We want to sell a six-axis arc welding robot arm to small fabrication shops that can't find enough welders. Plan on about 300 a year. It's a middle-priced product: cost counts, but it has to survive years of spatter, dust and heat. It must carry 6 kg at the tool face, reach 1.43 m to the wrist centre and repeat within ±0.1 mm. I want at least 300 degrees of swing, 150 degrees a second on the three main axes and 300 on the wrist axes. A runaway axis must be stopped mechanically.

Torch, wire feeder and wire spool all ride on the robot, so nothing else stands beside it. Customers weld at 350 A, 60% duty, with 1.2 mm wire at up to 18 m a minute. They buy standard 300 mm spools (EN ISO 544 S300, 15 kg of wire). The torch goes deep into fixtures, so its cable mustn't catch on them. Other tools must bolt on too: four M6 screws on a 63 mm circle with a 6 mm pin.

The control cabinet is a separate job and gives you 220 V servo supply. Our floor plates have M16 anchors on a 240 mm square. Keep the robot under 180 kg with its welding gear. Riggers have one hoist hook, and the robot has to stand by itself until it's bolted down. After a motor or battery change, a customer's own fitter must be able to find the zeros again without measuring gear.

**Design reasoning**

**What the brief asks of the joints**

The worst pose is the arm stretched level with 6 kg at the flange. I estimate the links at 15 kg (lower arm), 22 kg (elbow with feeder), 10 kg (forearm) and 3.3 kg (wrist).

- Shoulder: (15 × 0.33 + 22 × 0.85 + 10 × 1.12 + 3.3 × 1.31 + 6 × 1.39) × 9.81 ≈ 470 N m.
- Elbow: (22 × 0.2 + 10 × 0.47 + 3.3 × 0.66 + 6 × 0.74) × 9.81 ≈ 155 N m.
- Swing: inertia about 63 kg m², tilt on its bearing about 550 N m.

**Layout decisions**

1. **The torch cable runs through the forearm and wrist.** A cable over the outside is cheaper but catches on fixtures. The cable is 20 mm thick; the narrowest bores on its way are 28 mm. A rotary joint in the torch body takes the twist.

2. **The forearm axis lies 200 mm above the elbow axis.** If the two crossed, the torch cable would have to pass through the elbow drive. With the offset it runs almost straight from the feeder into the roll axis. Reach is 150 mm of shoulder offset + 650 mm of lower arm + √(600² + 200²) = 1,432 mm.

3. **The lower arm stands on one side only.** A fork would need a second bearing in line at each joint. The shoulder reducer's own bearings are rated for 2,000 N m of tilt, and the swing drive's whole peak is 1,100 N m. The forearm stays in the plane of the swing axis, and both motors sit on the far side.

4. **The spool stands on the turntable, the feeder behind the elbow.** Fifteen kilograms of wire on the elbow would add 15 × 9.81 × 0.85 = 125 N m at the shoulder and use up almost its whole rating. The feeder stays on the elbow because wire should be pushed over a short distance.

**Drives, axis by axis**

5. **Cycloidal reducers on the main axes, strain wave reducers on the wrist.** Rated torque is motor × ratio × efficiency, limited by the reducer.
   - Swing: 4 N m × 121 × 0.8 ≈ 385 N m. The 1,100 N m peak reaches full speed in about 0.2 s. The bearing takes 1,760 N m of tilt.
   - Shoulder: 6.4 × 121 × 0.8, limited to 600 N m, against 470.
   - Elbow: 2.4 × 126 × 0.8 ≈ 240 N m, against 155.
   - Roll: (1.27 × 2 − 0.9 of drag) × 50 × 0.75 ≈ 60 N m through a 24 to 48 tooth belt and a 50 to 1 reducer with a 46 mm hollow shaft.
   - Pitch: 0.32 × 82 × 0.7 ≈ 18 N m. The wrist itself takes about 2, so 6 kg may sit (18 − 2)/59 = 0.27 m from the pitch axis.
   - Twist: 0.48 × 59 × 0.5 ≈ 14 N m, taken as 12, so 6 kg may sit 12/59 = 0.2 m off the axis.

6. **The twist reducer is the last stage, in the wrist.** Reducing at the motor would send full torque and all gear play through the mitre gears. Here the ring gear sees 24/30 = 0.8 N m at peak, before losses, and play is divided by 30. Because the drive passes through the pivot, pitch motion also turns twist a little, which the controller must correct.

7. **Both wrist motors lie crosswise in the forearm, above the torch cable.** That keeps them out of the wrist. Belts under the side covers drive the pivot.

**Runaway stops**

8. **Polyurethane buffers stand just past the range of swing, shoulder and elbow.** A shoulder buffer, 40 × 30 mm, takes 37.7 cm³ × 6 J ≈ 226 J. The stretched arm brings an estimated 210 to 220 J, without the motor's spinning rotor. A motor that still drives adds up to 1,500 N m × 15/98 ≈ 230 J while the buffer gives 15 mm, 98 mm from the axis, and the arm's weight up to 470 N m × 15/98 ≈ 72 J, so the buffer is too small. The swing brings about 300 J and its small buffer takes 23 J, so a soft 20 mm steel pin bends and is then replaced.

**Castings**

9. **Aluminium A356 for every casting past the shoulder; iron for base and turntable.** Iron links would weigh about 2.7 times as much and overload the shoulder. The base is cast iron and the turntable ductile iron, where mass costs the shoulder no torque.

10. **The lower arm is a hollow box, cast round one core.** At mid-length it is 109 × 64 mm and bows to the rear. The side walls are 7 mm. The front and back walls grow from 10 mm, 430 mm above the shoulder, toward both hubs, so that the risers there can feed them.

**Wire and current**

11. **The feeder is live, so it stands on 16 mm of phenolic laminate and is propped by an acetal stay.** Its 26 mm radius roll at 740°/s gives 20 m/min. The spool hub is 50 mm, and its nut clamps spools 98 to 104 mm wide.

12. **The welding lead is 70 mm².** At 60% duty that is 350 × √0.6 / 70 = 3.9 A/mm². It lies at the edge of the bundle, where it sheds heat best.

**Cables and hoses**

- The harness rises through the swing axis, leaves the turntable at the side, runs inside the lower arm, and most of it enters the elbow cover. Glands, clamps or ties hold that part on both sides of each main joint; the feeder's leads hang in a free loop past the elbow.
- The wrist motors' leads make a coil round the roll axis, behind its drive, to take up the turn, then pass between two acetal tubes, apart from the torch cable.
- These leads part at M12 connectors under the elbow cover, so a worn coil is changed without opening the arm's harness.
- Service loops in the base let the connector box be drawn off by 150 mm.

**Finding zero and lifting**

- Facing 6 mm slots on axes 1 to 4 and 6 take a key; axis 5 takes a 5 mm pin.
- An M12 eyebolt in the elbow lifts the robot. With the shoulder at −27° and the elbow at 40° it should hang level and stand unbolted.

**Making, at 300 a year**

- Housings, links and cast covers: sand cast, then milled. Patterns suit this volume and the cored shapes; permanent dies would be hard to pay off. Walls need draft, and heavy places need cores, risers or chills. Part of the edge at the base's rear anchor seats can't be reached for deburring and would cut a hand, so the cutter that sinks the seats also chamfers their rims, by 1 mm.
- Shafts, gears, flanges and acetal tubes: turned; gears hobbed and induction-hardened; bearing seats ground.
- Brackets and plates: laser-cut, folded where needed.
- Wrist ear, torch bar and clamp halves: milled.
- Spool covers: clear PETG, vacuum-formed.
- Bought: motors with brakes and absolute encoders, reducers, belts, bearings, seals, feeder, valve, torch, connectors.

**Assembly**

1. Fit the centre gear to the swing reducer, and the reducer to the turntable. Set it on the base and screw it from below.
2. Fit the cable tube, the swing and shoulder drives, then the lower arm.
3. Build the elbow with its drives and screw it on.
4. Fit the forearm and line its bore, with the wrist motors' leads laid between the two tubes. Fit the pitch reducer and near ear, bring in the wrist from the front, and close the pivot with the trunnion from the far side.
5. Fit the wrist motors and belts, tension them in the plates' slots, and fit the covers.
6. Pull and clamp the harness, wire the box, and close up.
7. Fit feeder, torch and spool stand, then set the zeros.

**Check against the brief**

The model that follows doesn't have the changes named below yet. All of them hold up its release.

- 6 kg payload: static torque met on every axis within the offsets above; strength of the castings to be tested.
- Reach 1.43 m: met, 1,432 mm.
- Repeatability ±0.1 mm: to be tested.
- Swing 300°: met, 330°.
- Speeds: met, 175, 175 and 185°/s on the main axes against 150, and at least 330°/s on the wrist against 300. The fastest motor turns 5,900 of its 6,000 rpm.
- Runaway stops: missed on the three wrist axes, which have none, and on shoulder and elbow, whose buffers are too small against a motor that still drives; to be tested on the swing. Pitch must get fixed stops; roll and twist, which turn a full circle or more, need trailing ones. The shoulder buffers must grow to take 220 + 230 + 72 ≈ 520 J. The elbow's front one must take 42 + (610 + 155) N m × 10/85 ≈ 132 J, weight included, but takes 85. The rotors' energy has to be worked out and added, and so has the further work of motor and weight on a taller buffer. The elbow's rear one must give way to a larger one in a new place, because the rear plate leaves it no room and the lower arm meets only part of its face. All of this may cost range. The same sum must show whether the swing's pin takes enough.
- 350 A at 60%: to be tested for heat in the bundle. The torch is rated 350 A, but its maker has to confirm the duty.
- Wire 18 m/min: met, 20. S300 spools: met, their 50.5 to 53 mm bore goes on the 50 mm hub, and their width of 100 to 103 mm lies within the nut's 98 to 104.
- Torch cable can't catch: missed. The fork is open below it, and above it at the wrist, and midway along the forearm the cable hangs lower than the cheeks, bare from the sides too. Harness loops remain outside at shoulder and elbow. A guard must wrap the cable from below and from both sides, as far as the pitching wrist leaves room, and then be tried in a fixture. At 130° of pitch the cable's entry into the wrist comes about 50 mm nearer, and the cable bows by that slack. How far it bows has to be worked out first, or the guard would pinch it.
- Tool screws and pin: met, four M6 on a 63 mm circle and a 6 mm pin. The pilot recess is 50 mm, to pass the cable.
- Anchors: met, 18 mm holes on 240 mm.
- 220 V servo supply: met, all six motors are 220 V types.
- Torch, feeder and spool on the robot: met, on flange, elbow and turntable. The power source and gas supply aren't on it; where they stand is still to be settled with the buyer.
- Under 180 kg: to be weighed. The estimate is 155 kg, or about 171 with a full spool, and the thicker arm, the cable's guard and the wrist's stops will add to it.
- One hook, stands unbolted: to be tested.
- Zeros without measuring gear: a key or pin finds each axis, but how closely isn't shown. At the shoulder's slot, 97 mm from the axis, each 0.1 mm of play moves the flange by 0.1 × 1,390/97 ≈ 1.4 mm at full reach. The slots and key need a toleranced fit, worked out from the shift that taught welds can bear.
- Spatter, dust and heat over years: to be tested.
- Middle price: not costed. Parts and work have to be priced at 300 a year before release.

Weak spots, which I accept where no change is named:

- A swing runaway at full reach can overload the lower arm near its upper opening, so the arm is inspected when the pin is replaced. A cracked arm can fall, so its walls there must be thickened to outlast the bending pin; how much has to be worked out, and it loads the shoulder.
- The elbow's small rear buffer takes at most 23 J of the 42 J or so that a runaway brings, rotor, driving motor and weight not counted, and would have to be renewed after it; hence the larger one named above.
- The lower arm's earth lead has no clamp of its own where it crosses the shoulder. It lies in the bundle, which the side clamp holds on the turntable and the ties hold in the arm.
- The first lower arm casting should be X-rayed around its thinnest front and back walls.

design.py (build123d, millimetres) builds the pieces and their assembly, and ends with product, the parts list, where each made piece names the folder of its shop programs. Its other words: bodies: what moves as one, the first standing still; joins: how the copies of a body hold; joints: a tree, each at 0 in the pose drawn; stops: copies that meet at the end of a range; couples: gears, screws, belts and cables; springs: their two ends; cables: drawn only; order: each copy with the way it comes from, and how far; show: about six seconds of the product at work; stands: false if it is held, hung or bolted down; mounted: what a wall, door or bench holds; carries: the load of its use; yearly: how many are made in a year; spec: the ratings, loads, sizes and flows of such a product; drives: what moves each axis; tools: tool points with their payload; tolerances: datums, sizes and fits that matter, by piece. Part 1 of 7:

FILE: design.py
"""Six-axis arc welding robot: 6 kg, 1.43 m reach, hollow wrist, with torch, wire feeder and spool stand."""

import math
from bisect import bisect
from functools import cache
from itertools import accumulate
from typing import NamedTuple

from build123d import *


X, Y, Z = Vector(1, 0, 0), Vector(0, 1, 0), Vector(0, 0, 1)
ON = (Align.CENTER, Align.CENTER, Align.MIN)
UNDER = (Align.CENTER, Align.CENTER, Align.MAX)

# ---- Links and pose. In each link's frame x points forward and y along the level joints, away from the lower arm's side.
SHOULDER_X, SHOULDER_Z, ARM_L, ELBOW_RISE, FOREARM_L, FLANGE_X = 150, 480, 650, 200, 600, 104
SHOULDER_POSE, ELBOW_POSE, PITCH_POSE = 28, -1, 22
# The ranges are the controller's; a little past those of swing, shoulder and elbow stand buffers.
SWING_RANGE, SHOULDER_RANGE, ELBOW_RANGE, ROLL_RANGE, PITCH_RANGE, TWIST_RANGE = (-165, 165), (-75, 135), (-155, 83), (-180, 180), (-130, 130), (-360, 360)
ARM = Pos(SHOULDER_X, 0, SHOULDER_Z) * Rot(0, SHOULDER_POSE, 0)
ELBOW = ARM * Pos(0, 0, ARM_L) * Rot(0, ELBOW_POSE, 0)
FOREARM = ELBOW * Pos(0, 0, ELBOW_RISE)
WRIST = FOREARM * Pos(FOREARM_L, 0, 0) * Rot(0, PITCH_POSE, 0)

# ---- Shop sizes and ISO metric screws
STOCK, THIN_STOCK, DRAFT, LEAD, PRINT = 3, 2, 1.5, 0.5, 25  # machining stock, draft, lead-in chamfer, length of a core print
EDGE_BREAK = 0.3  # on the milled edges of the castings that a hand or a cable meets; the small steel and aluminium pieces are tumbled
PLAY, PILOT_PLAY = 0.02, 0.08  # comes off a shaft or spigot that slides into its seat; off a reducer's pilot
TIGHT, PIN_FIT = 0.01, 0.02  # interference of a bearing's turning ring, while the other one slides; of a dowel
DOWEL_PLAY = 0.2  # round a reducer's dowel, which only clocks the link: the pilot centres it and the screws drive it
SHEET, PLATE, ARM_PLATE, THICK_PLATE, BEND_R = 3.04, 4.76, 6.35, 7.94, 3
PITCH = {3: 0.5, 4: 0.7, 5: 0.8, 6: 1, 8: 1.25, 10: 1.5, 12: 1.75}
CLEAR = {3: 3.4, 4: 4.5, 5: 5.5, 6: 6.6, 8: 9, 10: 11, 12: 13.5}
HEAD = {3: 5.5, 4: 7, 5: 8.5, 6: 10, 8: 13, 10: 16, 12: 18}
KEY = {3: 2.5, 4: 3, 5: 4, 6: 5, 8: 6, 10: 8, 12: 10}
SEAT = {3: 6.5, 4: 8, 5: 10, 6: 11, 8: 15}
WASHER, LOCK_WASHER = {5: (5.3, 10, 1), 6: (6.4, 12, 1.6), 8: (8.4, 16, 1.6), 10: (10.5, 20, 2)}, (4.3, 8, 0.5)  # ISO 7089, DIN 6798 M4
NUT = {4: (7, 3.2), 12: (18, 6), 16: (24, 14.8), 24: (36, 12)}  # across flats, height: ISO 4032 M4, ISO 4035 M12 and M24, ISO 7040 M16
DRILL_POINT = 0.3  # of the diameter, at 118 degrees
VENT, SMALL_VENT = (14, 1.5, 10), (10, 1, 8)  # thread, pitch and length of the flush DIN 906 grease plugs
# Polyurethane buffers of the end stops: diameter, height, stud and its length. Pressed to half their height they take about 6 J a cm3: 225 J at the shoulder,
# where the stretched arm brings 212 J with full load and speed, and 85 J at the elbow, where it brings 42 J. A motor that still drives and the arm's weight bring more
BUFFER, SHOULDER_BUFFER, ELBOW_BUFFER = (20, 12, 6, 8), (40, 30, 8, 12), (30, 20, 8, 10)
STOP_RIM, STOP_FLAT, BUFFER_Y = 4, 11, -92  # lugs that carry the buffers of shoulder and elbow: beyond the buffer at the root, flat from the centre
ZERO_SLOT = (6, 3)  # width, depth: at an axis's zero two of them face each other and take a 6 mm key
TABLE_EYE, ELBOW_EYE = (10, 18, 26), (12, 22, 32)  # for DIN 580 eyebolts or hoist rings, which come out once the robot stands: thread, depth, spot face
CLAMP_WALL, CLAMP_BAND = 2.5, 15  # DIN 3016 rubber-lined clamps hold the harness after the swing and after the elbow


# ---- Machined features. A casting is drawn as poured, and these are cut from it.
class Holes(NamedTuple):
    """Holes from the points at, on a face that looks along out. A tapped one is drilled 3 pitches past its thread."""
    name: str
    at: list
    out: Vector
    d: float
    depth: float
    kind: str = "drilled"  # or tapped, reamed
    seat: tuple = None  # counterbore: diameter, depth
    pitch: float = None
    rim: float = 0  # chamfer round the mouth, cut by the same tool

    def drill(self):
        """The drill's diameter and the depth of its shoulder."""
        if self.kind == "tapped":
            pitch = self.pitch or PITCH[self.d]
            return round(self.d - pitch + 0.001, 1), self.depth + 3 * pitch
        return (round(self.d - 0.2, 1), self.depth + 1) if self.kind == "reamed" else (self.d, self.depth)

    def solids(self):
        d, depth = self.drill()
        steps = [(self.seat[0] / 2, 0), (self.seat[0] / 2, -self.seat[1]), (self.d / 2, -self.seat[1])] if self.seat else [(self.d / 2, 0)]
        steps += [(self.d / 2, -self.depth)] + ([(d / 2, -self.depth), (d / 2, -depth)] if d != self.d else [])
        steps = [*steps[1:], (0, -depth - DRILL_POINT * d)] if depth else [steps[1], (0, steps[1][1])]  # no depth: the flat-bottomed seat alone
        r = steps[0][0]
        mouth = [(r + self.rim, 1), (r + self.rim, 0), (r, -self.rim)] if self.rim else [(r, 1)]
        tool = turned([(0, 1), *mouth, *steps])
        return [tool.moved(seated(p, self.out)) for p in self.at]


class Bore(NamedTuple):
    """A round seat from the point at. cored: the hole that is there before; a fit is H7 and has a lead-in."""
    name: str
    at: Vector
    out: Vector
    d: float
    depth: float
    cored: float = 0
    fit: bool = False
    over: float = 1  # cleared above the mouth
    lead: bool = True

    def solids(self):
        r = self.d / 2
        mouth = [(r + LEAD, self.over), (r + LEAD, 0), (r, -LEAD)] if self.fit and self.lead else [(r, self.over)]
        return [turned([(0, self.over), *mouth, (r, -self.depth), (0, -self.depth)]).moved(seated(self.at, self.out))]


class Pocket(NamedTuple):
    """All within an outline is cleared from the floor up to height, which is negative against the plane's normal. A free face has no walls."""
    name: str
    floor: Plane
    circles: list
    height: float
    free: bool = False

    def solids(self):
        return [Solid.extrude(self.floor * outline(self.circles), self.floor.z_dir * self.height)]


class BackFace(NamedTuple):
    """A round face that looks away from the tool, which reaches it along out through a bore."""
    name: str
    at: Vector
    out: Vector
    d: float
    width: float
    bore: float

    def solids(self):
        return [Solid.make_cylinder(self.d / 2, self.width).moved(seated(self.at, -self.out))]


def cut(*features):
    for feature in features:
        add(feature.solids(), mode=Mode.SUBTRACT)


def tapped(name, at, out, size, depth):
    return Holes(name, list(at), out, size, depth, "tapped")


def through(name, at, out, size, wall, sunk=0):
    """Clearance holes for cap screws through a wall, counterbored if their heads are sunk."""
    return Holes(name, list(at), out, CLEAR[size], wall + 0.5, seat=(SEAT[size], sunk) if sunk else None)


def port(name, at, out, plug, depth):
    """A grease way, drilled at the tapping size of the plug that closes it."""
    d, pitch, length = plug
    return [Holes(name, [at], out, d - pitch, depth), Holes(name, [at], out, d, length + 3, "tapped", pitch=pitch)]


def eye_hole(at, out, eye, sunk=2):
    """A lifting thread in a spot face, which is sunk into the casting's skin at the point at."""
    size, depth, seat = eye
    return [Holes("lifting eye's face", [Vector(at)], out, size, 0, seat=(seat, sunk)), tapped("lifting eye", [Vector(at) - out * sunk], out, size, depth)]


def dowel_hole(unit, place, out):
    """Where a link slides over the dowel of a reducer's output."""
    return Holes("dowel hole", [(place * Pos(unit.pin_r, 0, unit.face)).position], out, unit.pin + DOWEL_PLAY, unit.pin + 1)


def zero_slot(start, end, out):
    """From start to end, in a face that looks along out."""
    (width, depth), run = ZERO_SLOT, Vector(end) - Vector(start)
    return Pocket("zero slot", Plane(Vector(start) - out * depth, x_dir=run, z_dir=out), [(0, 0, width / 2), (run.length, 0, width / 2)], depth + 1)


def seated(at, out, x=None):
    """The place whose z looks along out from the point at."""
    return Plane(at, x_dir=x or (Y if abs(out.X) > 0.9 else X), z_dir=out).location


def ring(at, out, pcd, count, start=0):
    place = seated(at, out)
    return [(place * Rot(0, 0, start + 360 * k / count) * Pos(pcd / 2, 0)).position for k in range(count)]


def shifted(points, by):
    return [p + by for p in points]


def polar(r, degrees):
    return r * math.cos(math.radians(degrees)), r * math.sin(math.radians(degrees))


def flank(y):
    """The plane across a link at y, with x and z as its axes; its normal points to -y."""
    return Plane.XZ.offset(-y)


def beside(points, y):
    return [Vector(x, y, z) for x, z in points]


# ---- Outlines: a band round circles (u, v, radius), anticlockwise. A negative radius is a hollow, 0 a sharp corner.
def rectangle(u0, u1, v0, v1, r):
    return [(u0 + r, v0 + r, r), (u1 - r, v0 + r, r), (u1 - r, v1 - r, r), (u0 + r, v1 - r, r)]


def about(x, z, size, r, more=0):
    return rectangle(x - size[0] / 2 - more, x + size[0] / 2 + more, z - size[1] / 2 - more, z + size[1] / 2 + more, r)


def inset(circles, by):
    return [(u, v, r - by) for u, v, r in circles]


def normals(circles):
    """The direction, in radians, in which each straight of the band faces."""
    return [math.atan2(b[1] - a[1], b[0] - a[0]) - math.acos((a[2] - b[2]) / math.dist(a[:2], b[:2])) for a, b in zip(circles, circles[1:] + circles[:1])]


def outline(circles):
    if len(circles) == 1:
        return Face(Wire.make_circle(circles[0][2], Plane((*circles[0][:2], 0))))
    point = lambda c, t: (c[0] + c[2] * math.cos(t), c[1] + c[2] * math.sin(t))
    ways, edges = normals(circles), []
    for k, c in enumerate(circles):
        turn = (ways[k] - ways[k - 1]) % math.tau - math.tau * (c[2] < 0)
        if c[2]:
            edges.append(Edge.make_three_point_arc(*(point(c, ways[k - 1] + f * turn) for f in (0, 0.5, 1))))
        edges.append(Edge.make_line(point(c, ways[k]), point(circles[(k + 1) % len(circles)], ways[k])))
    return Face(Wire(edges))


def slab(plane, circles, height, draft=DRAFT, edge=0):
    """An outline drawn up from a plane with draft, its top edge rounded. A negative height goes against the normal."""
    solid = Solid.extrude_taper(outline(circles), (0, 0, abs(height)), draft) if draft else Solid.extrude(outline(circles), (0, 0, abs(height)))
    if edge:
        solid = solid.fillet(edge, solid.faces().sort_by(Axis.Z)[-1].edges())
    return (solid if height > 0 else solid.mirror(Plane.XY)).moved(plane.location)


def parted(circles, near, far, edge=0, draft=1):
    """A side outline drawn both ways from the parting at y = 0."""
    return slab(Plane.XZ, circles, near, draft, edge).fuse(slab(Plane.XZ, circles, -far, draft, edge))


def turned(profile):
    """A profile of (radius, z) corners, revolved about z. A third number rounds that corner."""
    face = Face(Wire.make_polygon([(p[0], 0, p[1]) for p in profile]))
    for r, z, radius in (p for p in profile if len(p) == 3):
        face = face.fillet_2d(radius, [face.vertices().sort_by_distance((r, 0, z))[0]])
    return Solid.revolve(face, 360, Axis.Z)


def tube(bore, d, z0, z1):
    return [(bore / 2, z0), (d / 2, z0), (d / 2, z1), (bore / 2, z1)]


# ---- Flowing bodies: rows (along, across from, to, high from, to, fullness, widest line), lofted.
def section(x, y0, y1, z0, z1, n, mid, slope):
    y, half, edges = (y0 + y1) / 2, (y1 - y0) / 2, []
    for high in (z1 - mid, z0 - mid):
        lean = min(slope * abs(high), 0.6 * half)
        turns = [k * math.pi / 400 for k in range(401)]
        rise = [abs(math.sin(t)) ** (2 / n) if 0 < k < 400 else 0 for k, t in enumerate(turns)]
        fine = [Vector(x, y + (half - lean * r) * math.copysign(abs(math.cos(t)) ** (2 / n), math.cos(t)), mid + high * r) for t, r in zip(turns, rise)]
        run = [0, *accumulate((b - a).length for a, b in zip(fine, fine[1:]))]
        spots = [(bisect(run, s := run[-1] * k / 12) - 1, s) for k in range(1, 12)]
        points = [fine[0], *(fine[i] + (fine[i + 1] - fine[i]) * ((s - run[i]) / (run[i + 1] - run[i])) for i, s in spots), fine[-1]]
        ways = [Vector(0, -lean, way * high).normalized() * (run[-1] / 12) for way in (1, -1)]
        edges.append(Edge.make_spline(points, ways, parameters=list(range(13)), scale=False))
    return Wire(edges)


def barrel(row, depth):
    """Rows that close an end as a barrel about the pull."""
    x, y0, y1, z0, z1, n, mid = row
    y, out = (y0 + y1) / 2, []
    for f in (0.12, 0.2, 0.3, 0.4, 0.5, 0.6, 0.7, 0.8, 0.87, 0.93, 0.97, 0.99, 1):
        high = 1 - (1 - f) ** 4 * 1.3
        out.append((x + depth * (1 - math.sqrt(1 - f * f)), y + (y0 - y) * f, y + (y1 - y) * f, mid + (z0 - mid) * high, mid + (z1 - mid) * high, n, mid))
    return out


def even(rows):
    """Rows at even steps, on curves that pass through the given ones and never overshoot them."""
    steps = [math.hypot(b[0] - a[0], max(abs(v - u) for u, v in zip(a[1:5], b[1:5]))) for a, b in zip(rows, rows[1:])]
    rates = [[(v - u) / h for u, v in zip(a, b)] for a, b, h in zip(rows, rows[1:], steps)]
    slopes = [rates[0], *([2 * p * q / (p + q) if p * q > 0 else 0 for p, q in zip(a, b)] for a, b in zip(rates, rates[1:])), rates[-1]]
    out, count = [], min(max(round(sum(steps) / 15), 12), 40)
    for i in range(count):
        s, k = i * sum(steps) / (count - 1), 0
        while k < len(steps) - 1 and s > steps[k]:
            s, k = s - steps[k], k + 1
        t, h = s / steps[k], steps[k]
        out.append([(1 + 2 * t) * (1 - t) ** 2 * a + t * (1 - t) ** 2 * h * p + t * t * (3 - 2 * t) * b + t * t * (t - 1) * h * q for a, b, p,
                    q in zip(rows[k], rows[k + 1], slopes[k], slopes[k + 1])])
    return out


def body(rows, at, wall=0, start=0, end=0):
    """A smooth solid through rows; with wall, the room inside it. start and end close it with barrels of that radius."""
    near = lambda rows, k: (rows[max(k - 1, 0)], rows[min(k + 1, len(rows) - 1)])
    slope = lambda rows, k, i: (near(rows, k)[1][i] - near(rows, k)[0][i]) / (near(rows, k)[1][0] - near(rows, k)[0][0])
    rows = [(r[0], *(r[i] + wall * math.hypot(1, slope(rows, k, i)) * (1 if i % 2 else -1) for i in range(1, 5)), *r[5:]) for k, r in enumerate(rows)]
    rows = even((barrel(rows[0], start) if start else rows[:1]) + rows[1:-1] + (barrel(rows[-1], -end)[::-1] if end else rows[-1:]))
    steep = [min(math.hypot(1, max(abs(slope(rows, k, 1)), abs(slope(rows, k, 2)))), 4) for k in range(len(rows))]
    return Solid.make_loft([at * section(*r, math.tan(math.radians(DRAFT)) * s) for r, s in zip(rows, steep)])


UPWARD = Plane((0, 0, 0), x_dir=Z, z_dir=Y)  # rows (z, x from, to, y from, to, fullness, parting)


# ---- Bought drive units
class Motor(NamedTuple):
    """An AC servo motor with brake and encoder: face at z = 0, shaft along +z, plugs toward +y. Flanges after IEC 60072."""
    name: str
    size: float
    pilot: float
    pcd: float
    screw: int
    flange: float
    length: float
    shaft: float
    shaft_l: float
    plug: float
    grams: int
    sockets: tuple = (0.62, 0.9)  # for power and encoder, as shares of the length

    def holes(self, place, z=0):
        return [(place * Pos(p)).position for p in ring((0, 0, z), Z, self.pcd, 4, 45)]

    def terminal(self, encoder):
        return Vector(0, self.size / 2 + self.plug, -self.length * self.sockets[encoder])


class Reducer(NamedTuple):
    """A reducer with its own output bearing and seal: flange from z = 0 up, rear pilot below it, output face on top, with a dowel on +x."""
    name: str
    od: float
    body: float
    flange: float
    front: float
    rear: float
    pcd: float
    count: int
    screw: int
    output: float
    out_pcd: float
    out_count: int
    out_screw: int
    out_thread: float
    sleeve: float
    pin: float
    pin_r: float
    grams: tuple

    @property
    def face(self):
        return self.flange + self.front + 4

    def holes(self, place, z=0):
        return [(place * Pos(p)).position for p in ring((0, 0, z), Z, self.pcd, self.count, 180 / self.count)]

    def out_holes(self, place, above=0):
        return [(place * Pos(p)).position for p in ring((0, 0, self.face + above), Z, self.out_pcd, self.out_count, 180 / self.out_count)]


SERVO = "AC servo motor {}, 220 V, 3000 rpm (6000 at most), with shaft seal, 24 V brake {} N m, thermal protector and 17-bit multi-turn absolute encoder"
SWING_MOTOR = Motor(SERVO.format("1.2 kW, 4 N m", 8), 100, 95, 115, 8, 10, 165, 19, 45, 18, 4700)
SHOULDER_MOTOR = Motor(SERVO.format("2 kW, 6.4 N m", 8), 100, 95, 115, 8, 10, 200, 19, 45, 18, 6500)
ELBOW_MOTOR = Motor(SERVO.format("750 W, 2.4 N m", 3.8), 80, 70, 90, 6, 8, 135, 19, 35, 14, 3000)
ROLL_MOTOR = Motor(SERVO.format("400 W, 1.27 N m", 1.6), 60, 50, 70, 5, 7, 119, 14, 30, 6, 1600, (0.4, 0.68))
PITCH_MOTOR = Motor(SERVO.format("100 W, 0.32 N m", 0.4), 40, 30, 46, 4, 6, 102, 8, 25, 3, 650)
TWIST_MOTOR = Motor(SERVO.format("150 W, 0.48 N m", 0.6), 40, 30, 46, 4, 6, 128, 8, 25, 3, 800, (0.62, 0.86))
SWING_RATIO, SHOULDER_RATIO, ELBOW_RATIO, ROLL_RATIO, PITCH_RATIO, TWIST_RATIO = 32.5, 121, 126, 50, 50, 30
SWING_REDUCER = Reducer("hollow cycloidal reducer 50C, 32.5 to 1, 490 N m, bore 56, angular contact bearings for 1760 N m of tilt", 222, 182, 20, 16, 24, 204, 8, 10, 150,
                        120, 12, 10, 18, 76, 8, 60, (6200, 7400, 900))
SHOULDER_REDUCER = Reducer("cycloidal reducer 60N, 121 to 1, 600 N m, angular contact bearings for 2000 N m of tilt", 183, 150, 18, 20, 24, 167, 16, 8, 130, 84, 12, 10,
                           18, 36, 8, 56, (3800, 4700, 400))
ELBOW_REDUCER = Reducer("cycloidal reducer 25N, 126 to 1, 245 N m, angular contact bearings for 780 N m of tilt", 133, 110, 14, 16, 24, 122, 12, 6, 92, 66, 12, 8, 14, 32,
                        5, 41, (1600, 1950, 250))
ROLL_REDUCER = Reducer("large-bore strain wave reducer size 32, 50 to 1, 65 N m (130 at most), hollow shaft 46, crossed roller bearing for 580 N m of tilt", 147, 115, 11,
                       10, 32, 132, 12, 5, 97, 72, 12, 5, 9, 62, 5, 42, (2300, 1300, 500))
PITCH_REDUCER = Reducer("strain wave reducer size 20, flat, 50 to 1, 25 N m, crossed roller bearing for 120 N m of tilt", 88, 68, 6, 22, 2, 79, 8, 4, 54, 42, 8, 4, 10,
                        20, 4, 21, (400, 400, 60))
TWIST_REDUCER = Reducer("large-bore strain wave reducer size 25, 30 to 1, 15 N m (25 at most), hollow shaft 41, crossed roller bearing for 93 N m of tilt", 104, 86, 8, 5,
                        22, 95, 8, 4, 72, 63, 8, 4, 8, 48, 4, 31.5, (600, 500, 200))
KEY_W, KEY_H = 6, 2.5  # DIN 6885 key on a 19 mm shaft
FLAT, GAP = 0.5, 0.3  # flat for a set screw; gap between the parts of a unit
BELT_PITCH, BELT_W, PULLEY_W, PULLEY_RIM = 5, 12, 15, 1  # HTD 5M
BELT_BACK, BELT_LAND, BELT_TOOTH, GROOVE = 1.17, 0.57, (1.4, 0.8, 1.9), (1.65, 1.1, 2.2)  # teeth: half width at the land, at the tip, depth


def belt_span(small, large, teeth):
    """The centre distance at which a belt of so many teeth is taut."""
    r0, r1, span = small * BELT_PITCH / math.tau, large * BELT_PITCH / math.tau, teeth * BELT_PITCH / 2
    for _ in range(20):
        a = math.asin((r1 - r0) / span)
        span = (teeth * BELT_PITCH - r0 * (math.pi - 2 * a) - r1 * (math.pi + 2 * a)) / (2 * math.cos(a))
    return span


# ---- Base
FOOT, FOOT_T, FOOT_R, ANCHOR_PITCH, ANCHOR_D, ANCHOR_SEAT, PIN_HOLE, PIN_X = 284, 18, 22, 240, 18, 32, 8, 92
DRUM_R, DRUM_TOP, DRUM_WALL, DRUM_TAPER = 137, 170, 10, 3
NECK_X, NECK_W, NECK_TOP = -166, 196, 150
BASE_DECK, BASE_BOSS_R, BASE_SEAT, BASE_UNDER, BASE_DRAIN_PCD, DRAIN = (116, 128), 85, 132, 112, 212, 8
TUNNEL_W, TUNNEL_Z = 144, (24, 108)
BOX_X, BOX_W, BOX_Z, BOX_R, BOX_WALL = -242, 200, (2, 144), 14, 5
BOX_SCREWS, BOX_GRIP, EARTH_AT = [(y, z) for y in (-86, 86) for z in (16, 130)], 32, (-73, 100)
SOCKETS, SOCKET_CUT, SOCKET_SCREWS = [(-48, 88), (48, 88)], (36, 60), (32, 83)  # rectangular connectors, size 10B
WELD_PLUG, GAS_UNION = (24, 70), (12, 108)  # thread and height of the welding lead's and the gas hose's fittings, between the sockets
BOARD, BOARD_T, BOARD_HOLES, BOARD_PLUG, BOARD_Z, BOARD_BOSS, EARTH_BOSS = (100, 36), 1.6, (-45, 45), 36, 32.5, 19, 8
HATCH_Z, HATCH, HATCH_LID, HATCH_SCREW_Y = 26.5, (72, 20), (120, 28), 54  # over the cell
# The plate that holds the two bundles is sunk into the box's rim and comes off with the box; behind it every lead has a service loop in the base
HARNESS_Z, HARNESS_Y, HARNESS_PLATE, HARNESS_SCREW_Y, HARNESS_SUNK = 70, (-43, 43), (184, 56), 86, 6
GLAND = (40, 28, 45, 36, 46)  # thread, bundle, spanner, height, nut's spanner: EN 62444 brass glands
CELL_AT, CELL_PEGS, CELL_PEG = (-32, 6), [(2.75, 6), (49.23, -6)], 2.64  # plus pin and pegs of an AA holder, Keystone 2460
STOP_R, STOP_Z, STOP_W, STOP_PIN, STOP_PIN_IN = 152, 160.5, 28, (20, 70), 25  # a soft pin, which bends in a runaway, meets the buffers of a lug
STOP_SLOT = (22, 25, 7.5)  # below its seat the pin stands in a slot, free to bend: width, depth, degrees to each side
GREASE_RIB, GREASE_Z, GREASE_SUMP, GREASE_DROP = (24, 110, 133), 122, (96, 1.5), (44, 6)  # rib: width, from, to; sump: diameter, depth; drop: radius, diameter
CABLE_TUBE, CABLE_TUBE_BORE, CABLE_TUBE_TOP, CABLE_TUBE_FLANGE, CABLE_TUBE_PCD = 52, 47, 243, (80, 6), 66
SEAL_LAND, SEAL_LEAD = 16, (1, 3)  # the tube's top is hardened and ground for the swing seal, and tapers to lead the lip on
TUBE_RING, TUBE_RING_SEAT = (52, 2), (55.2, 2.6)  # ISO 3601 O-ring under the tube's flange

# ---- Turntable
TABLE_R, TABLE_Z, TABLE_TOP, TABLE_WALL = 168, 172, 250, 9
SWING_AT, STOP_SEAT = seated((0, 0, TABLE_Z), -Z), TABLE_Z + STOP_SLOT[1]
SWING_MODULE, SWING_TEETH, SWING_MOTOR_ANGLE = 1.5, (30, 112), 62
SWING_SPAN = SWING_MODULE * sum(SWING_TEETH) / 2
SWING_MOTOR_XY = polar(SWING_SPAN, SWING_MOTOR_ANGLE)
SWING_MOTOR_AT = seated((*SWING_MOTOR_XY, TABLE_TOP), -Z, -Y)
GEAR_Z, GEAR_FACE, GEAR_HUB, GEAR_WEB, GEAR_PCD, SWING_BORE = 198, (203, 219), 86, 208, 66, 56
PINION_Z, PINION_HUB, PINION_ROOM = (201, 221, 233), 36, 56
GEAR_ROOM_TOP, SWING_SEAL = 234, (CABLE_TUBE, 72, 8)  # its spring side faces down, toward the grease
MOUTH_BORE, MOUTH_FLANGE, MOUTH_L, CABLE_WAY = 46, 3, 14, 60  # a bush keeps the harness off the edges of tube and casting
UPRIGHT = [(228, -70, 150, -128, 32, 2.6, 0), (262, -58, 172, -126, 31, 2.6, 0), (300, -32, 187, -108, 29, 2.8, 0), (350, 16, 203, -68, 25, 3, 0),
           (405, 56, 222, -32, 21, 3.5, 0), (470, 64, 238, -21, 18, 4, 0)]
UPRIGHT_ROOM_TOP, UPRIGHT_WINDOW = 366, [(-2, 274, 20), (80, 274, 20), (84, 318, 20), (10, 302, 20)]
SHOULDER_R, SHOULDER_Y = 100, (-26, 22)
SHOULDER_AT = seated((SHOULDER_X, SHOULDER_Y[0], SHOULDER_Z), -Y)
SHOULDER_MOTOR_AT = seated((SHOULDER_X, SHOULDER_Y[1], SHOULDER_Z), -Y, Z)
SHOULDER_STOPS, SKIRT_Y = [(154, -74, 62), (166, -127, 89)], -62  # lugs: radius, angle, and the way that the buffer faces
SHOULDER_VENT, ELBOW_VENT = (112.5, 8), (180, 10)  # grease outlets: angle, y
HOUSING = [(-112, -133, 30), (24, -133, 30), (-57, 110, 28), (-180, 128, 26), (-30, 0, 180)]  # cable room at the rear, in plan
HOUSING_Z, HOUSING_WALL = (196, 280), 8
LID, LID_H, COVER_WALL = [(-112, -131, 28), (-78, -131, 24), (-80, 46, 22), (-180, 44, 24), (-30, 0, 178)], 24, 5
LID_SCREWS, MOTOR_SLOT = [(-68, -140), (-72, 56), (-186, 52), (-178, -74)], [(-28, 22, 19), (-12, 18, 19), (-12, 46, 19), (-28, 40, 19)]  # the motors' leads come up through the slot
LEAD_BRACKET_X, LEAD_BRACKET_Y, LEAD_BRACKET_SCREWS = (-69, -52), (72, 102), [(-62, 79), (-62, 95)]  # carries their clamp
MOTOR_BUNDLE, MOTOR_CLAMP, MOTOR_CLAMP_LEAN, MOTOR_CLAMP_REACH = 28, (62, 310), 30, 23  # y and z of the clamp's screw
SIDE_Y, SIDE_H = -165, 13
SIDE = [(-112, 218, 18), (-46, 300, 106), (28, 219, 20), (62, 281, 20), (22, 312, 22), (-58, 322, -38), (-114, 268, 18)]
SIDE_SCREWS = [(-66, 271), (17, 321), (68, 279), (20, 211), (-108, 213), (-119, 264)]
SIDE_DUCT, SIDE_MOUTH, SIDE_DUCT_Y = [(-8, 276, 20), (24, 278, 21), (28, 298, 22), (12, 296, 20)], [(24, 297, 22), (74, 317, 22)], -100
SIDE_MOUTH_WALL = 12  # behind and below the duct's mouth; it carries the rear stop lug
SLEEVE_D, SIDE_CLAMP, SIDE_CLAMP_TURN, SIDE_CLAMP_REACH = 36, (84, -118, 292), 72, 27  # the clamp holds the arm's bundle clear of the duct
SIDE_CLAMP_PAD, SIDE_CLAMP_PAD_Y = rectangle(56, 98, 270, 295, 6), -136
LUG, LUG_Y = rectangle(66, 124, 228, 254, 5), -150
TABLE_EYES = (104, 241), (-90, 110)  # x and z on the lug's end, x and y on the housing: opposite each other, they lift base and turntable level
DRAINS = [(-100, -95), (-128, -52), (-128, 24), (-30, 135), (128, 62)]
SWING_GREASE, TABLE_EARTH, ROOM_FLOOR = (-82.5, -4), (-96, 16), TABLE_TOP - 1  # under the top cover

# ---- Lower arm
ARM_PARTING, ARM_FAR, ARM_WALL, ARM_SEAT, ARM_BOSS = -102, -71, 7, -68, (76, 58)
ARM_ROWS = [(z, x0, x1, y0, ARM_FAR, 4.5, ARM_PARTING) for z, x0, x1, y0 in [
    (-82, -84, 78, -140), (60, -100, 58, -140), (130, -106, 25, -139), (220, -106, 7, -137), (330, -104, 5, -135), (430, -100, 10, -134), (520, -88, 27, -133),
    (600, -72, 56, -132), (719, -67, 69, -132)]]
ARM_ENDS, ARM_ROOM, RECESS, RECESS_Y, RECESS_EDGE = (82, 69), (69, 590), (60, 51), -100, 8  # a chamfer runs round each recess
ARM_ROOT = [(24, 10), (8, 9), (6, 7), (5, 5), (4, 4), (3, 3), (4, 4), (5, 5)]  # row by row the back and front walls are thicker by this: they feed the casting from both hubs, and the shoulder's buffers strike them
GREASE_ROOM = (15, 6)  # radius, depth
ARM_HEEL, ZERO_PAD_HOLLOW = (-65, 38, 5), (7.5, 4.5)  # the room follows the shoulder hub down its back to this corner, and into each zero pad: radius, depth
ARM_NOTCHES, ARM_NOTCH_R, ARM_PASSAGES, ARM_PASSAGE = (72, ARM_L - 68), 24, (52, ARM_L - 71), (-31, 25, -127, -79)  # 48 wide throats, hidden by the sleeves
ARM_PASSAGE_L, ZERO_R = 30, (97, 77)  # the zero slots of shoulder and elbow lie at these radii
TIES, TIE_BAND, TIE_HOLE = [(-34, 165), (-38, 190), (-27, 500), (-24, 522)], (7.6, 1.5), 9  # two ties at each end draw the sleeved harness against the far wall
BUNDLE_R, BUNDLE_Y, ARM_EARTH = 16.5, ARM_FAR - ARM_WALL - SLEEVE_D / 2, (10, ARM_L - 66)  # the earth screw sits in the upper throat, under the harness

# ---- Elbow
ELBOW_HUB_R, ELBOW_HUB_Y, PAD_X, PAD_Z = 84, (-34, 30), (-45, 34), 84
ELBOW_AT = seated((0, ELBOW_HUB_Y[0], 0), -Y)
ELBOW_MOTOR_AT = seated((0, ELBOW_HUB_Y[1], 0), -Y, -X)
NECK_SLANT, ELBOW_WALL = 50, 7
NECK_ROWS = [(-66, -56, 100, -31, 28, 4, 0), (70, -50, 101, -34, 34, 4, 0), (130, -36, 101, -46, 46, 3.5, 0), (190, -24, 101, -58, 58, 3, 0),
             (240, -14, 92, -48, 48, 2.5, 0)]
ELBOW_REAR, ELBOW_FRONT, BARREL_R, BARREL_X, ELBOW_Y = 56, 240, 82, 168, (-84, 68)
ELBOW_BOX = [(74, 104, 24), (186, 147, 43), (163, 222, 65), (68, 272, 18)]
ELBOW_LID, ELBOW_LID_RIM, ELBOW_LID_H, ELBOW_LID_FLANGE = [(112, 133, 25), (186, 147, 40), (163, 222, 61), (100, 259, 24)], 13, 34, 5
ELBOW_LID_TOP = [(132, 163, 20), (166, 166, 21), (152, 214, 33), (126, 229, 18)]
ELBOW_LID_SCREWS = [(95, 275), (218, 205), (172, 114), (88, 200)]
SPOUT, SPOUT_H = [(78, 98, 31), (124, 144, 31)], 47
SPOUT_END, SPOUT_ANGLE, SPOUT_BEAD = (84, 104), 225, (8, 3)  # bead round the mouth: width, height
# The whole robot hangs level from an eye in this pad with the shoulder at -27 and the elbow at 40 degrees, and in that pose stands on its foot unbolted
TOP_PAD, TOP_PAD_Z = (84, 132, 44), 295
REAR_WINDOW, REAR_PLATE = (46, 96, 264), (62, 88, 284)  # half width, bottom, top
REAR_SCREWS = [(y, z) for y in (-54, 54) for z in (112, 262)]
REAR_GROMMETS = [(13, ELBOW_RISE), (-24.5, 180)]
GROMMET, MOTOR_GROMMET, LEAD_GROMMET = (35, 28, 42, 3), (58, 52, 64, 3), (23, 17, 29, 3)  # hole, bore, lips, lip thickness
ELBOW_STOP, REAR_BUFFER, ELBOW_EARTH = (132, 26, 246), (-73.5, 112), (92, 139)  # the earth screw sits under the spout
ELBOW_WEB = (26, 42)  # it props the stop lug against the housing, right up to the cover's face: width, length
ELBOW_LUG_FOOT, ELBOW_LUG_FOOT_Y = (10, 0, 25), -24  # a pad inside the neck spreads the lug's load, and reaches out on the buffer's side
ELBOW_BUNDLE, ELBOW_CLAMP, ELBOW_CLAMP_REACH = 20, (102, 103), 20  # the clamp of the leads that enter by the spout sits under it
LINK_TAB, LINK_FOOT, LINK_Z, LINK_H = rectangle(80, 110, 212, 260, 5), (98, 113), (216, 256), 46  # under the cover a bracket holds the plugs of the wrist's leads
LINK_SCREWS, LINKS = [(104, 224), (104, 248)], [(y, z) for y in (-64, -44) for z in (246, 226)]
LINK_THREAD, LINK_SOCKET, LINK_PLUG = (12, 1, 8), (15, 14), (14.5, 30)  # IEC 61076-2 M12 connectors: thread, pitch, length; width and length of each half
ROLL_SEAT, ROLL_ROOM = 221, 150
ROLL_AT = seated((ROLL_SEAT, 0, ELBOW_RISE), X)
ROLL_TEETH, ROLL_BELT, ROLL_INPUT_L, ROLL_INPUT_PCD, ROLL_BORE = (24, 48), 65, 39, 54, 46
ROLL_MOTOR_Z, ROLL_LUG_X, ROLL_LUG_Y = ELBOW_RISE - belt_span(*ROLL_TEETH, ROLL_BELT), (160, 169), 29
ROLL_PLATE, ROLL_PLATE_SCREWS, SLOT = (86, 62), [(u, v) for u in (-37, 37) for v in (-13, 13)], 2
ROLL_MOTOR_AT = seated((ROLL_LUG_X[0] - PLATE, 0, ROLL_MOTOR_Z), X)
ROLL_PULLEY_X = ROLL_SEAT - ROLL_INPUT_L - PULLEY_W

# ---- Forearm
ROOT_X, ROOT_R, ROOT_WALL, ROOT_NOSE = 243, 79, 264, (297, 46)
ROOT_SEAT = ROLL_SEAT + ROLL_REDUCER.face
ROOT_FACE, ROOT_FACE_D, ROOT_BORE = ROOT_WALL - THIN_STOCK, 84, 48  # the machined face under the output screws' washers and the guide tube
CHEEK = [(263, 6, 16), (285, 14, 24), (362, -42, -65), (480, -140, -122), (FOREARM_L, 0, 57), (570, 162, -102), (305, -190, 302), (264, 93, 17)]
CHEEK_IN, CHEEK_FLOOR, CHEEK_OUT, CHEEK_RIM = 63, 71, 90, 11
THROAT, BRIDGE_Z, BRIDGE_END, BAY_X, BAY_Z = (44, 318), 41, 420, (266, 410), (46, 97)
CHEEK_COVER_H, CHEEK_COVER_FLANGE, CHEEK_COVER_WALL = 12, 4, 4
CHEEK_SCREWS = [(253, 30), (262, 104), (375, 98), (448, 80), (528, 60), (610, 50), (624, -45), (511, -16), (408, 18), (304, 5)]
WRIST_MOTOR_Z, WRIST_WINDOW, WRIST_PLATE, WRIST_PLATE_SCREWS = 72, (28, 23), (86, 42), [(u, v) for u in (-35, 35) for v in (-7, 7)]
PITCH_TEETH, PITCH_BELT, TWIST_TEETH, TWIST_BELT, PULLEY_Y = (22, 36), 128, (22, 18), 136, 81
PITCH_MOTOR_X = FOREARM_L - math.sqrt(belt_span(*PITCH_TEETH, PITCH_BELT) ** 2 - WRIST_MOTOR_Z**2)
TWIST_MOTOR_X = FOREARM_L - math.sqrt(belt_span(*TWIST_TEETH, TWIST_BELT) ** 2 - WRIST_MOTOR_Z**2)
PITCH_MOTOR_AT = seated((PITCH_MOTOR_X, -CHEEK_FLOOR, WRIST_MOTOR_Z), -Y, -X)
TWIST_MOTOR_AT = seated((TWIST_MOTOR_X, CHEEK_FLOOR, WRIST_MOTOR_Z), Y, X)
PITCH_AT, PITCH_SHAFT = seated((FOREARM_L, -CHEEK_FLOOR - PITCH_REDUCER.flange, 0), Y), 12
FOREARM_EARTH, EARTH_LEAD, EARTH_CLIP_REACH = (15, -54), 3.5, 8  # y and z of the earth screw; its clip mirrors it
GUIDE, GUIDE_BORE, GUIDE_X, GUIDE_FLANGE, GUIDE_PCD = 44, 41, 150, (61.5, 4), 55
SHIELD, SHIELD_BORE, SHIELD_X = 31, 28, 92  # an inner tube parts the torch cable from the wrist's leads
LEAD_R, LEAD_WAY, LEAD_ANGLES = 18, 6, (104, 48, 76, 132, 190)  # the leads lie between the two tubes, and turn with them
COIL_R, COIL_X, COIL_TURNS, COIL_BUNDLE = 26.5, (78, 128), 2.5, 12.5  # behind the guide tube they coil, and so take up the roll
PLUG_HOLE, ROLL_ZERO_R, PITCH_ZERO = 22, 78, (33, -19, 5)  # under each socket of the wrist motors; x, z and diameter of the wrist's zero pin
BAY_GROMMET, WRIST_LEAD, LEAD_SLEEVE = (25, 2, 6), 4.5, 7  # slit grommets close those holes: flange, its thickness, length; each lead crosses the fork in a glass sleeve

# ---- Wrist
RING_R, RING_X, CAP_X, CAP_PCD, RING_LUG = 61, (36, 93), 99, 113, (9, 65, 40)  # lugs: radius, reach, length
EAR_R, EAR_Y, NEAR_EAR_Y, EAR_FOOT, EAR_SCREW_Z, EAR_PIN_Z, EAR_PIN = 28, (23, 61), (-47, -33), (10, 44), 37, 20, (4, 10)
WRIST_BORE, TOOL_FLANGE, TOOL_PCD, TOOL_PIN = 50, 80, 63, 6  # ISO 9409-1-63-4-M6, with the pilot opened to 50 for the cable
FLANGE_T, FLANGE_RECESS, FLANGE_TUBE = 11, 7, (40, 36, 35)  # the tube passes through the reducer: diameter, bore, rear end
TWIST_SEAT = FLANGE_X - FLANGE_T - TWIST_REDUCER.face
TWIST_AT = seated((TWIST_SEAT, 0, 0), X)
REAR_SEAL, GEAR_ROOM, WRIST_VENTS = (40, 47, 4), (68, 41, 53), (-70, 70)  # gear room: diameter, from, to; angles of its grease plugs
RING_MODULE, RING_TEETH, RING_FACE, RING_PCD, RING_BORE = 1, (25, 60), (45, 52), 50, 44
TWIST_BORE, TWIST_COLLAR, TWIST_NOSE = 41, 56, 42  # the reducer's input: bore, the collar that the ring gear lies on, rear end
BUSH_BORE, BUSH_PLAY = 32, 0.3  # the torch cable's bush
TRANSFER_Y = RING_MODULE * sum(RING_TEETH) / 2
TRANSFER_BEARING, TRANSFER_BEARING_X, TRANSFER_ROOM, END_CAP = (12, 24, 6), (21, 35), 28, (30, 6)  # 6901
BEVEL_TEETH, BEVEL_FACE, BEVEL_BORE, BEVEL_HUB, BEVEL_BACK, BEVEL_PIN = 22, 5, 8, 15, 21, (3, 17)  # module 1; back face and pin from the apex
TRUNNION_BEARING, TRUNNION_END, TRUNNION_FLANGE, TRUNNION_PILOT = (50, 65, 7), 80, 55, (28, 3)
TRUNNION_SCREWS = [polar(20, angle) for angle in (60, 120, 240, 300)]
BEVEL_BEARING, BEVEL_BEARING_Y = (10, 22, 6), (TRANSFER_Y + BEVEL_BACK, 74)  # 6900
BEVEL_RING, TRANSFER_RING = (10.1, 12.5), (12.1, 14.5)  # bore and diameter of the rings between the inner races, as long as the lands between the outer ones
MITRE_VENT = (4, 41)  # x and y of the mitre gears' grease inlet and outlet, above and below them

# ---- Torch
MOUNT_R, MOUNT_X, MOUNT_BORE, MOUNT_SPIGOT = 38, 124, 28, 4
BAR_X, BAR_W, BAR_Z, BAR_SCREWS = (108, 222), 28, (22, 36), [(x, y) for x in (115, 214) for y in (-7.5, 7.5)]
BAR_STEP, BAR_SLOT, TORCH_PIN, TORCH_PIN_X = 3, 3, (5, 14), 202  # the saddle's slot and one dowel locate bar, saddle and torch
CLAMP_X, CLAMP_W, CLAMP_SLIT, CLAMP_SCREWS = (192, 238), 50, 1.5, [(x, y) for x in (201, 229) for y in (-19.5, 19.5)]
TORCH_SHANK, TORCH_R, TORCH_X, COLLAR_D, COLLAR_L, COLLAR_BOSS = 30, (18, 21), (127, 326), 27, 18, (16, 17)  # boss of the neck's lock screw: diameter, height
TORCH_NECK, TORCH_NECK_BORE, TORCH_NECK_RUNS, TORCH_NECK_IN, TORCH_BEND, TORCH_BEND_R = 18, 6, (48, 50), 14, 30, 80
NECK_PLUG, NECK_KEY, LINER = 14, 5.5, 4  # the neck's conductor ends in a plug with a flat; the wire's liner
HOLDER_D, HOLDER_L, HOLDER_LAP, HOLDER_NOSE, NOZZLE_L, TIP = 19, 24, 14, (14, 14, 30), 72, (8, 28)  # nose: M14 x 1, its length, the length over all

# ---- Wire feeder, in the forearm's frame at rest, and its bracket
FEED_Y, FEED_AT, FEED_GEAR_R, FEED_COVER_FLAT, FEED_FOOT = 15, (-84, -26), 35, 27, (-114, -44, 12)
FEED_MOTOR, FEED_MOTOR_AT, FEED_MOTOR_LEAN = (74, 104, 8), (-54, -30, 16), -11  # diameter, length, end cap
FEED_BRUSH_CAPS = (20, 3, 62)  # one on each side of the motor: diameter, standing proud, height above its flange
FEED_ROLLS, FEED_GROOVE, FEED_OUTLET = (26, 14), 1, (-24, 38)  # a 90 degree groove, in which 1.2 mm wire stands 0.45 proud
PRESSURE_PIVOT, PRESSURE_TAIL, PRESSURE_STUD, PRESSURE_LIFT = (-64, 18), (-136, 10, 15), (-126, 7), 5  # tail: end, under, top; stud: x, beside the wire
PRESSURE_SPRING = (11, 1.4, 16)  # diameter, wire, fitted length: 62 N, and 190 N on the wire
BRACKET_X, BRACKET_Y, BRACKET_LIP, BRACKET_TAIL = (-80, 30), (-43, 43), 22, [(-104, 126, -14), (-146, 118, 8), (-170, 118, 8), (-168, 112, 8)]
INSULATOR_X, INSULATOR_Y, INSULATOR_T = (-116, 28), (-40, 40), 16
BRACKET_SCREWS, FEED_SCREWS = [(x, y) for x in (-8, 20) for y in (-22, 2)], [(x, y) for x in (-106, -52) for y in (-30, 32)]
STAY_Y, STAY_X, STAY_Z, STAY_BAR = (9, 25), (-44, ELBOW_REAR - SHEET), (24, 68), 19
WELD_LEAD, CLIP_AT, CLIP_REACH, CLIP_WALL = 17, (-38, 226), (16, 12), 1.5  # the 70 mm2 lead; one screw holds its clip outside the rear plate and the coil's inside
VALVE_AT, VALVE_SCREWS = (-162, 128), [(-170, 117), (-154, 117)]

# ---- Spool stand, in its own frame on the turntable
STAND = Pos(-160, 112, 0) * Rot(0, 0, -15)
POST, POST_WALL, POST_TOP, POST_FOOT, POST_SCREWS = 35, 3, 540, (76, 56), [(u, v) for u in (-29, 29) for v in (-19, 19)]
POST_SPARES = (392, 410)  # two free holes in the post's face
POST_BOLTS, POST_SLEEVE = (452, 522), (6.4, 10, POST - POST_WALL)  # the sleeves keep the screws from crushing the post
TRAY_X, TRAY_Z, TRAY_LIP = (-68, 56), (430, 542), 20
SPOOL_AT, SPOOL_ARM_END, SPOOL_ARM_TAB = (-51, 486), [(-304, 548), (-224, 620)], 42
OUTLET_BUSH = (12.2, 16, 3, 26, 3)  # two insulate the live wire's outlet from the arm: bore, shank and its length, collar and its thickness
SPOOL_COVER_R, SPOOL_COVER_H, SPOOL_COVER_T, SPOOL_COVER_EDGE = 172, 68, 2, 26
SPOOL_COVER_BOSS, SPOOL_PCD, SPOOL_CASE_H = (44, 5), 68, 2 * SPOOL_COVER_H + 1
WIRE_WINDOW, WIRE_WINDOW_ANGLE, COVER_SPACER = (50, 42), 11, (6.4, 12, SPOOL_COVER_T)  # the wire's way out, toward the outlet; rings that carry the spindle
SPINDLE, SPINDLE_FLANGE, SPINDLE_THREAD, DRAG_WASHER = 20, (84, 8), (16, 30), (70, 2)
# For EN ISO 544 S300 spools: bore 50.5 to 53, 100 to 103 wide, driving hole 10 at 44.5. The nut clamps any width from 98 to 104; room: diameter, floor
SPOOL_HUB, SPOOL_ROOM, SPOOL_HUB_FLANGE, SPOOL_HUB_ROOM, DRIVING_PIN = 50, (98, 104), (110, 8), (38, 74), (5.3, 9, 8)
HUB_NUT, HUB_THREAD, HUB_RELIEF = (72, 9), (48, 1.5), 2.5
DRAG_SPRING, SPRING_SEAT, NUT_WASHER = (28, 2.5, 20), (21, 37, 3), (17, 30, 3)  # diameter, wire, fitted length; ISO 7089 M20 and M16

# ================================================================ Castings
@cache
def base_body():
    half, top, inner = FOOT / 2, DRUM_TOP + STOCK, DRUM_R - DRUM_WALL
    with BuildPart() as base:
        add(slab(Plane.XY.offset(-STOCK), rectangle(-half, half, -half, half, FOOT_R), FOOT_T + STOCK, edge=3))
        add(turned([(0, -STOCK), (DRUM_R + DRUM_TAPER, -STOCK), (DRUM_R, top), (0, top)]))
        add(slab(Plane.XY.offset(-STOCK), rectangle(NECK_X - 2 * STOCK, 0, -NECK_W / 2 - STOCK, NECK_W / 2 + STOCK, 10), NECK_TOP + STOCK, 1, 5))
        add(slab(Plane.XY.offset(NECK_TOP - 10), rectangle(NECK_X + 0.5, -inner, -STOP_W / 2 - STOCK, STOP_W / 2 + STOCK, 3), top - NECK_TOP + 10, 1))  # stop lug
        seat, rim = BASE_SEAT + STOCK, BASE_SEAT + 2 * STOCK
        add(turned([(0, seat), (BASE_BOSS_R - 14, seat), (BASE_BOSS_R - 13, rim), (BASE_BOSS_R, rim), (BASE_BOSS_R + 1, BASE_DECK[1], 4), (inner - 1, BASE_DECK[1], 6),
                    (inner, top + 1), (0, top + 1)]), mode=Mode.SUBTRACT)
        width, _, rib_top = GREASE_RIB
        add(slab(Plane.XY.offset(BASE_DECK[1] - 1), rectangle(-width / 2, width / 2, BASE_BOSS_R - 6, inner + 6, 3), rib_top - BASE_DECK[1] + 1, 10))
    return base.part


@cache
def base_room():
    inner, boss = DRUM_R - DRUM_WALL, BASE_UNDER - STOCK
    with BuildPart() as room:
        add(turned([(0, -PRINT), (inner + 2, -PRINT), (inner + 3, -STOCK), (inner + 1, BASE_DECK[0], 10), (BASE_BOSS_R, BASE_DECK[0]), (BASE_BOSS_R - 7, boss),
                    (0, boss)]))
        add(slab(Plane.YZ.offset(-inner / 2), rectangle(-TUNNEL_W / 2, TUNNEL_W / 2, *TUNNEL_Z, 14), NECK_X + inner / 2 - 10, 0))
        add(slab(Plane.XY.offset(-STOCK), rectangle(NECK_X - STOCK - PRINT, NECK_X - STOCK, -TUNNEL_W / 2 - 6, TUNNEL_W / 2 + 6, 6), TUNNEL_Z[1] + 8, 1))
        width, low, _ = GREASE_RIB
        add(slab(Plane.XY.offset(BASE_DECK[0] + 1), rectangle(-width / 2, width / 2, BASE_BOSS_R - 12, inner + 6, 3), low - BASE_DECK[0] - 1, 10), mode=Mode.SUBTRACT)
    return room.part


CORNERS = [(u, v) for u in (-1, 1) for v in (-1, 1)]
BASE_DRAINS = Holes("drains", ring((0, 0, BASE_DECK[1]), Z, BASE_DRAIN_PCD, 4, 45), Z, DRAIN, BASE_DECK[1] - BASE_DECK[0] + 1)
SWING_OUTPUT_HOLES = through("reducer screws", SWING_REDUCER.out_holes(SWING_AT, BASE_SEAT - BASE_UNDER), -Z, SWING_REDUCER.out_screw, BASE_SEAT - BASE_UNDER + STOCK)
SWING_VENT = port("grease outlet", Vector(0, DRUM_R + DRUM_TAPER * (1 - GREASE_Z / DRUM_TOP), GREASE_Z), Y, VENT, DRUM_R + 2 - GREASE_DROP[0])
SWING_BUFFERS = [tapped("buffer", [Vector(-STOP_R, v * STOP_W / 2, STOP_Z)], Y * v, BUFFER[2], BUFFER[3] + 2) for v in (-1, 1)]
BASE_CUTS = dict(
    foot=[Pocket("foot", Plane.XY, rectangle(NECK_X - 10, FOOT / 2 + 3, -FOOT / 2 - 3, FOOT / 2 + 3, 3), -STOCK - 1, True),
          Bore("screw face", (0, 0, BASE_UNDER), -Z, 2 * BASE_BOSS_R - 8, 0, over=STOCK + 1),
          SWING_OUTPUT_HOLES,
          Bore("O-ring seat", (0, 0, BASE_UNDER), -Z, *TUBE_RING_SEAT, fit=True, lead=False),
          tapped("cable tube screws", ring((0, 0, BASE_UNDER), Z, CABLE_TUBE_PCD, 3), -Z, 5, 10),
          Holes("pin holes", [Vector(u * PIN_X, v * (FOOT / 2 - 12), 0) for u, v in CORNERS], -Z, PIN_HOLE, FOOT_T + 1, "reamed"),
          Holes("anchor holes", [Vector(u * ANCHOR_PITCH / 2, v * ANCHOR_PITCH / 2, 0) for u, v in CORNERS], -Z, ANCHOR_D, FOOT_T + 1)],
    top=[Bore("rim", (0, 0, DRUM_TOP), Z, 2 * DRUM_R + 4, 0, 2 * (DRUM_R - DRUM_WALL) - 4, over=STOCK + 1),
         Bore("reducer boss", (0, 0, BASE_SEAT + STOCK), Z, 2 * BASE_BOSS_R + 6, 0, 2 * BASE_BOSS_R - 32, over=STOCK + 1),
         Bore("reducer seat", (0, 0, BASE_SEAT + STOCK), Z, SWING_REDUCER.output, STOCK, fit=True),
         Bore("cable tube seat", (0, 0, BASE_SEAT), Z, CABLE_TUBE, BASE_SEAT - BASE_UNDER + 1, fit=True, lead=False),
         Bore("grease sump", (0, 0, BASE_SEAT), Z, *GREASE_SUMP, CABLE_TUBE),
         Holes("grease drop", [Vector(0, GREASE_DROP[0], BASE_SEAT - GREASE_SUMP[1])], Z, GREASE_DROP[1], BASE_SEAT - GREASE_SUMP[1] - GREASE_Z),
         dowel_hole(SWING_REDUCER, SWING_AT, Z),
         Pocket("stop lug", Plane.XY.offset(DRUM_TOP), rectangle(NECK_X - 9, 3 - DRUM_R, -STOP_W, STOP_W, 9), STOCK + 1),
         *[Pocket("buffer seat", Plane.XY.offset(NECK_TOP - 2), rectangle(NECK_X - 10, 0.5 - DRUM_R, *sorted((v * STOP_W / 2, v * (STOP_W / 2 + 20))), 5.5),
                  DRUM_TOP + STOCK - NECK_TOP + 3) for v in (-1, 1)],
         zero_slot((NECK_X - 2, 0, DRUM_TOP), (-STOP_R, 0, DRUM_TOP), Z),
         Holes("anchor seats", [Vector(u * ANCHOR_PITCH / 2, v * ANCHOR_PITCH / 2, FOOT_T) for u, v in CORNERS], Z, ANCHOR_D, 0, seat=(ANCHOR_SEAT, 2), rim=1)],
    rear=[Pocket("box face", Plane.YZ.offset(NECK_X), rectangle(-NECK_W / 2 - 6, NECK_W / 2 + 6, -3, NECK_TOP + 6, 3), -2 * STOCK - 1, True),
          tapped("box screws", [Vector(NECK_X, y, z) for y, z in BOX_SCREWS], -X, 5, 10)])


def machine(cuts):
    """Cuts the features of all set-ups from the part that is being built."""
    for features in cuts.values():
        cut(*features)


def make_base():
    with BuildPart() as base:
        add(base_body())
        add(base_room(), mode=Mode.SUBTRACT)
        cut(BASE_DRAINS)
        machine(BASE_CUTS)
        cut(*SWING_VENT, *SWING_BUFFERS)
    return base.part


def dish(circles, height, wall, screws, boss, draft, edge):
    """A cast cover with its rim on z = 0 and stock under it, and the room inside, which leaves a boss for each screw."""
    rim, edge_line = Plane.XY.offset(-THIN_STOCK), outline(circles).outer_wire()
    room = slab(rim.offset(-1), inset(circles, wall), height + THIN_STOCK + 1 - wall, draft, max(edge - wall, 2))
    bosses, middle = [], outline(circles).center()
    for screw in map(Vector, screws):  # each widens toward the wall
        out = edge_line.closest_points(screw + (screw - middle).normalized())[0] - screw
        bosses.append([(p.X, p.Y, boss + 0.03 * height) for p in (screw, screw + out - Z.cross(out) * 0.4, screw + out + Z.cross(out) * 0.4)])
    return slab(rim, circles, height + THIN_STOCK, draft, edge), room.cut(*(slab(Plane.XY.offset(height), b, -height - THIN_STOCK - 2) for b in bosses))


def cover(shell, room, cuts):
    with BuildPart() as part:
        add(shell)
        add(room, mode=Mode.SUBTRACT)
        machine(cuts)
    return part.part


def rim_face(plane, circles):
    box = outline(circles).bounding_box()
    return Pocket("rim", plane, rectangle(box.min.X - 3, box.max.X + 3, box.min.Y - 3, box.max.Y + 3, 3), -THIN_STOCK - 1, True)


# The connector box lies with its rim on z = 0; its x is the base's -y and its y the base's z.
BOX_AT, BOX_DEPTH, BOX_OUTLINE = seated((NECK_X, 0, 0), -X, -Y), NECK_X - BOX_X, rectangle(-BOX_W / 2, BOX_W / 2, *BOX_Z, BOX_R)
BOX_HOLES, EARTH_POINT = Holes("screw seats", [Vector(y, z, BOX_DEPTH) for y, z in BOX_SCREWS], Z, CLEAR[5], 0, seat=(SEAT[5], BOX_DEPTH - BOX_GRIP)), Vector(*EARTH_AT,
        BOX_DEPTH - BOX_WALL - EARTH_BOSS)
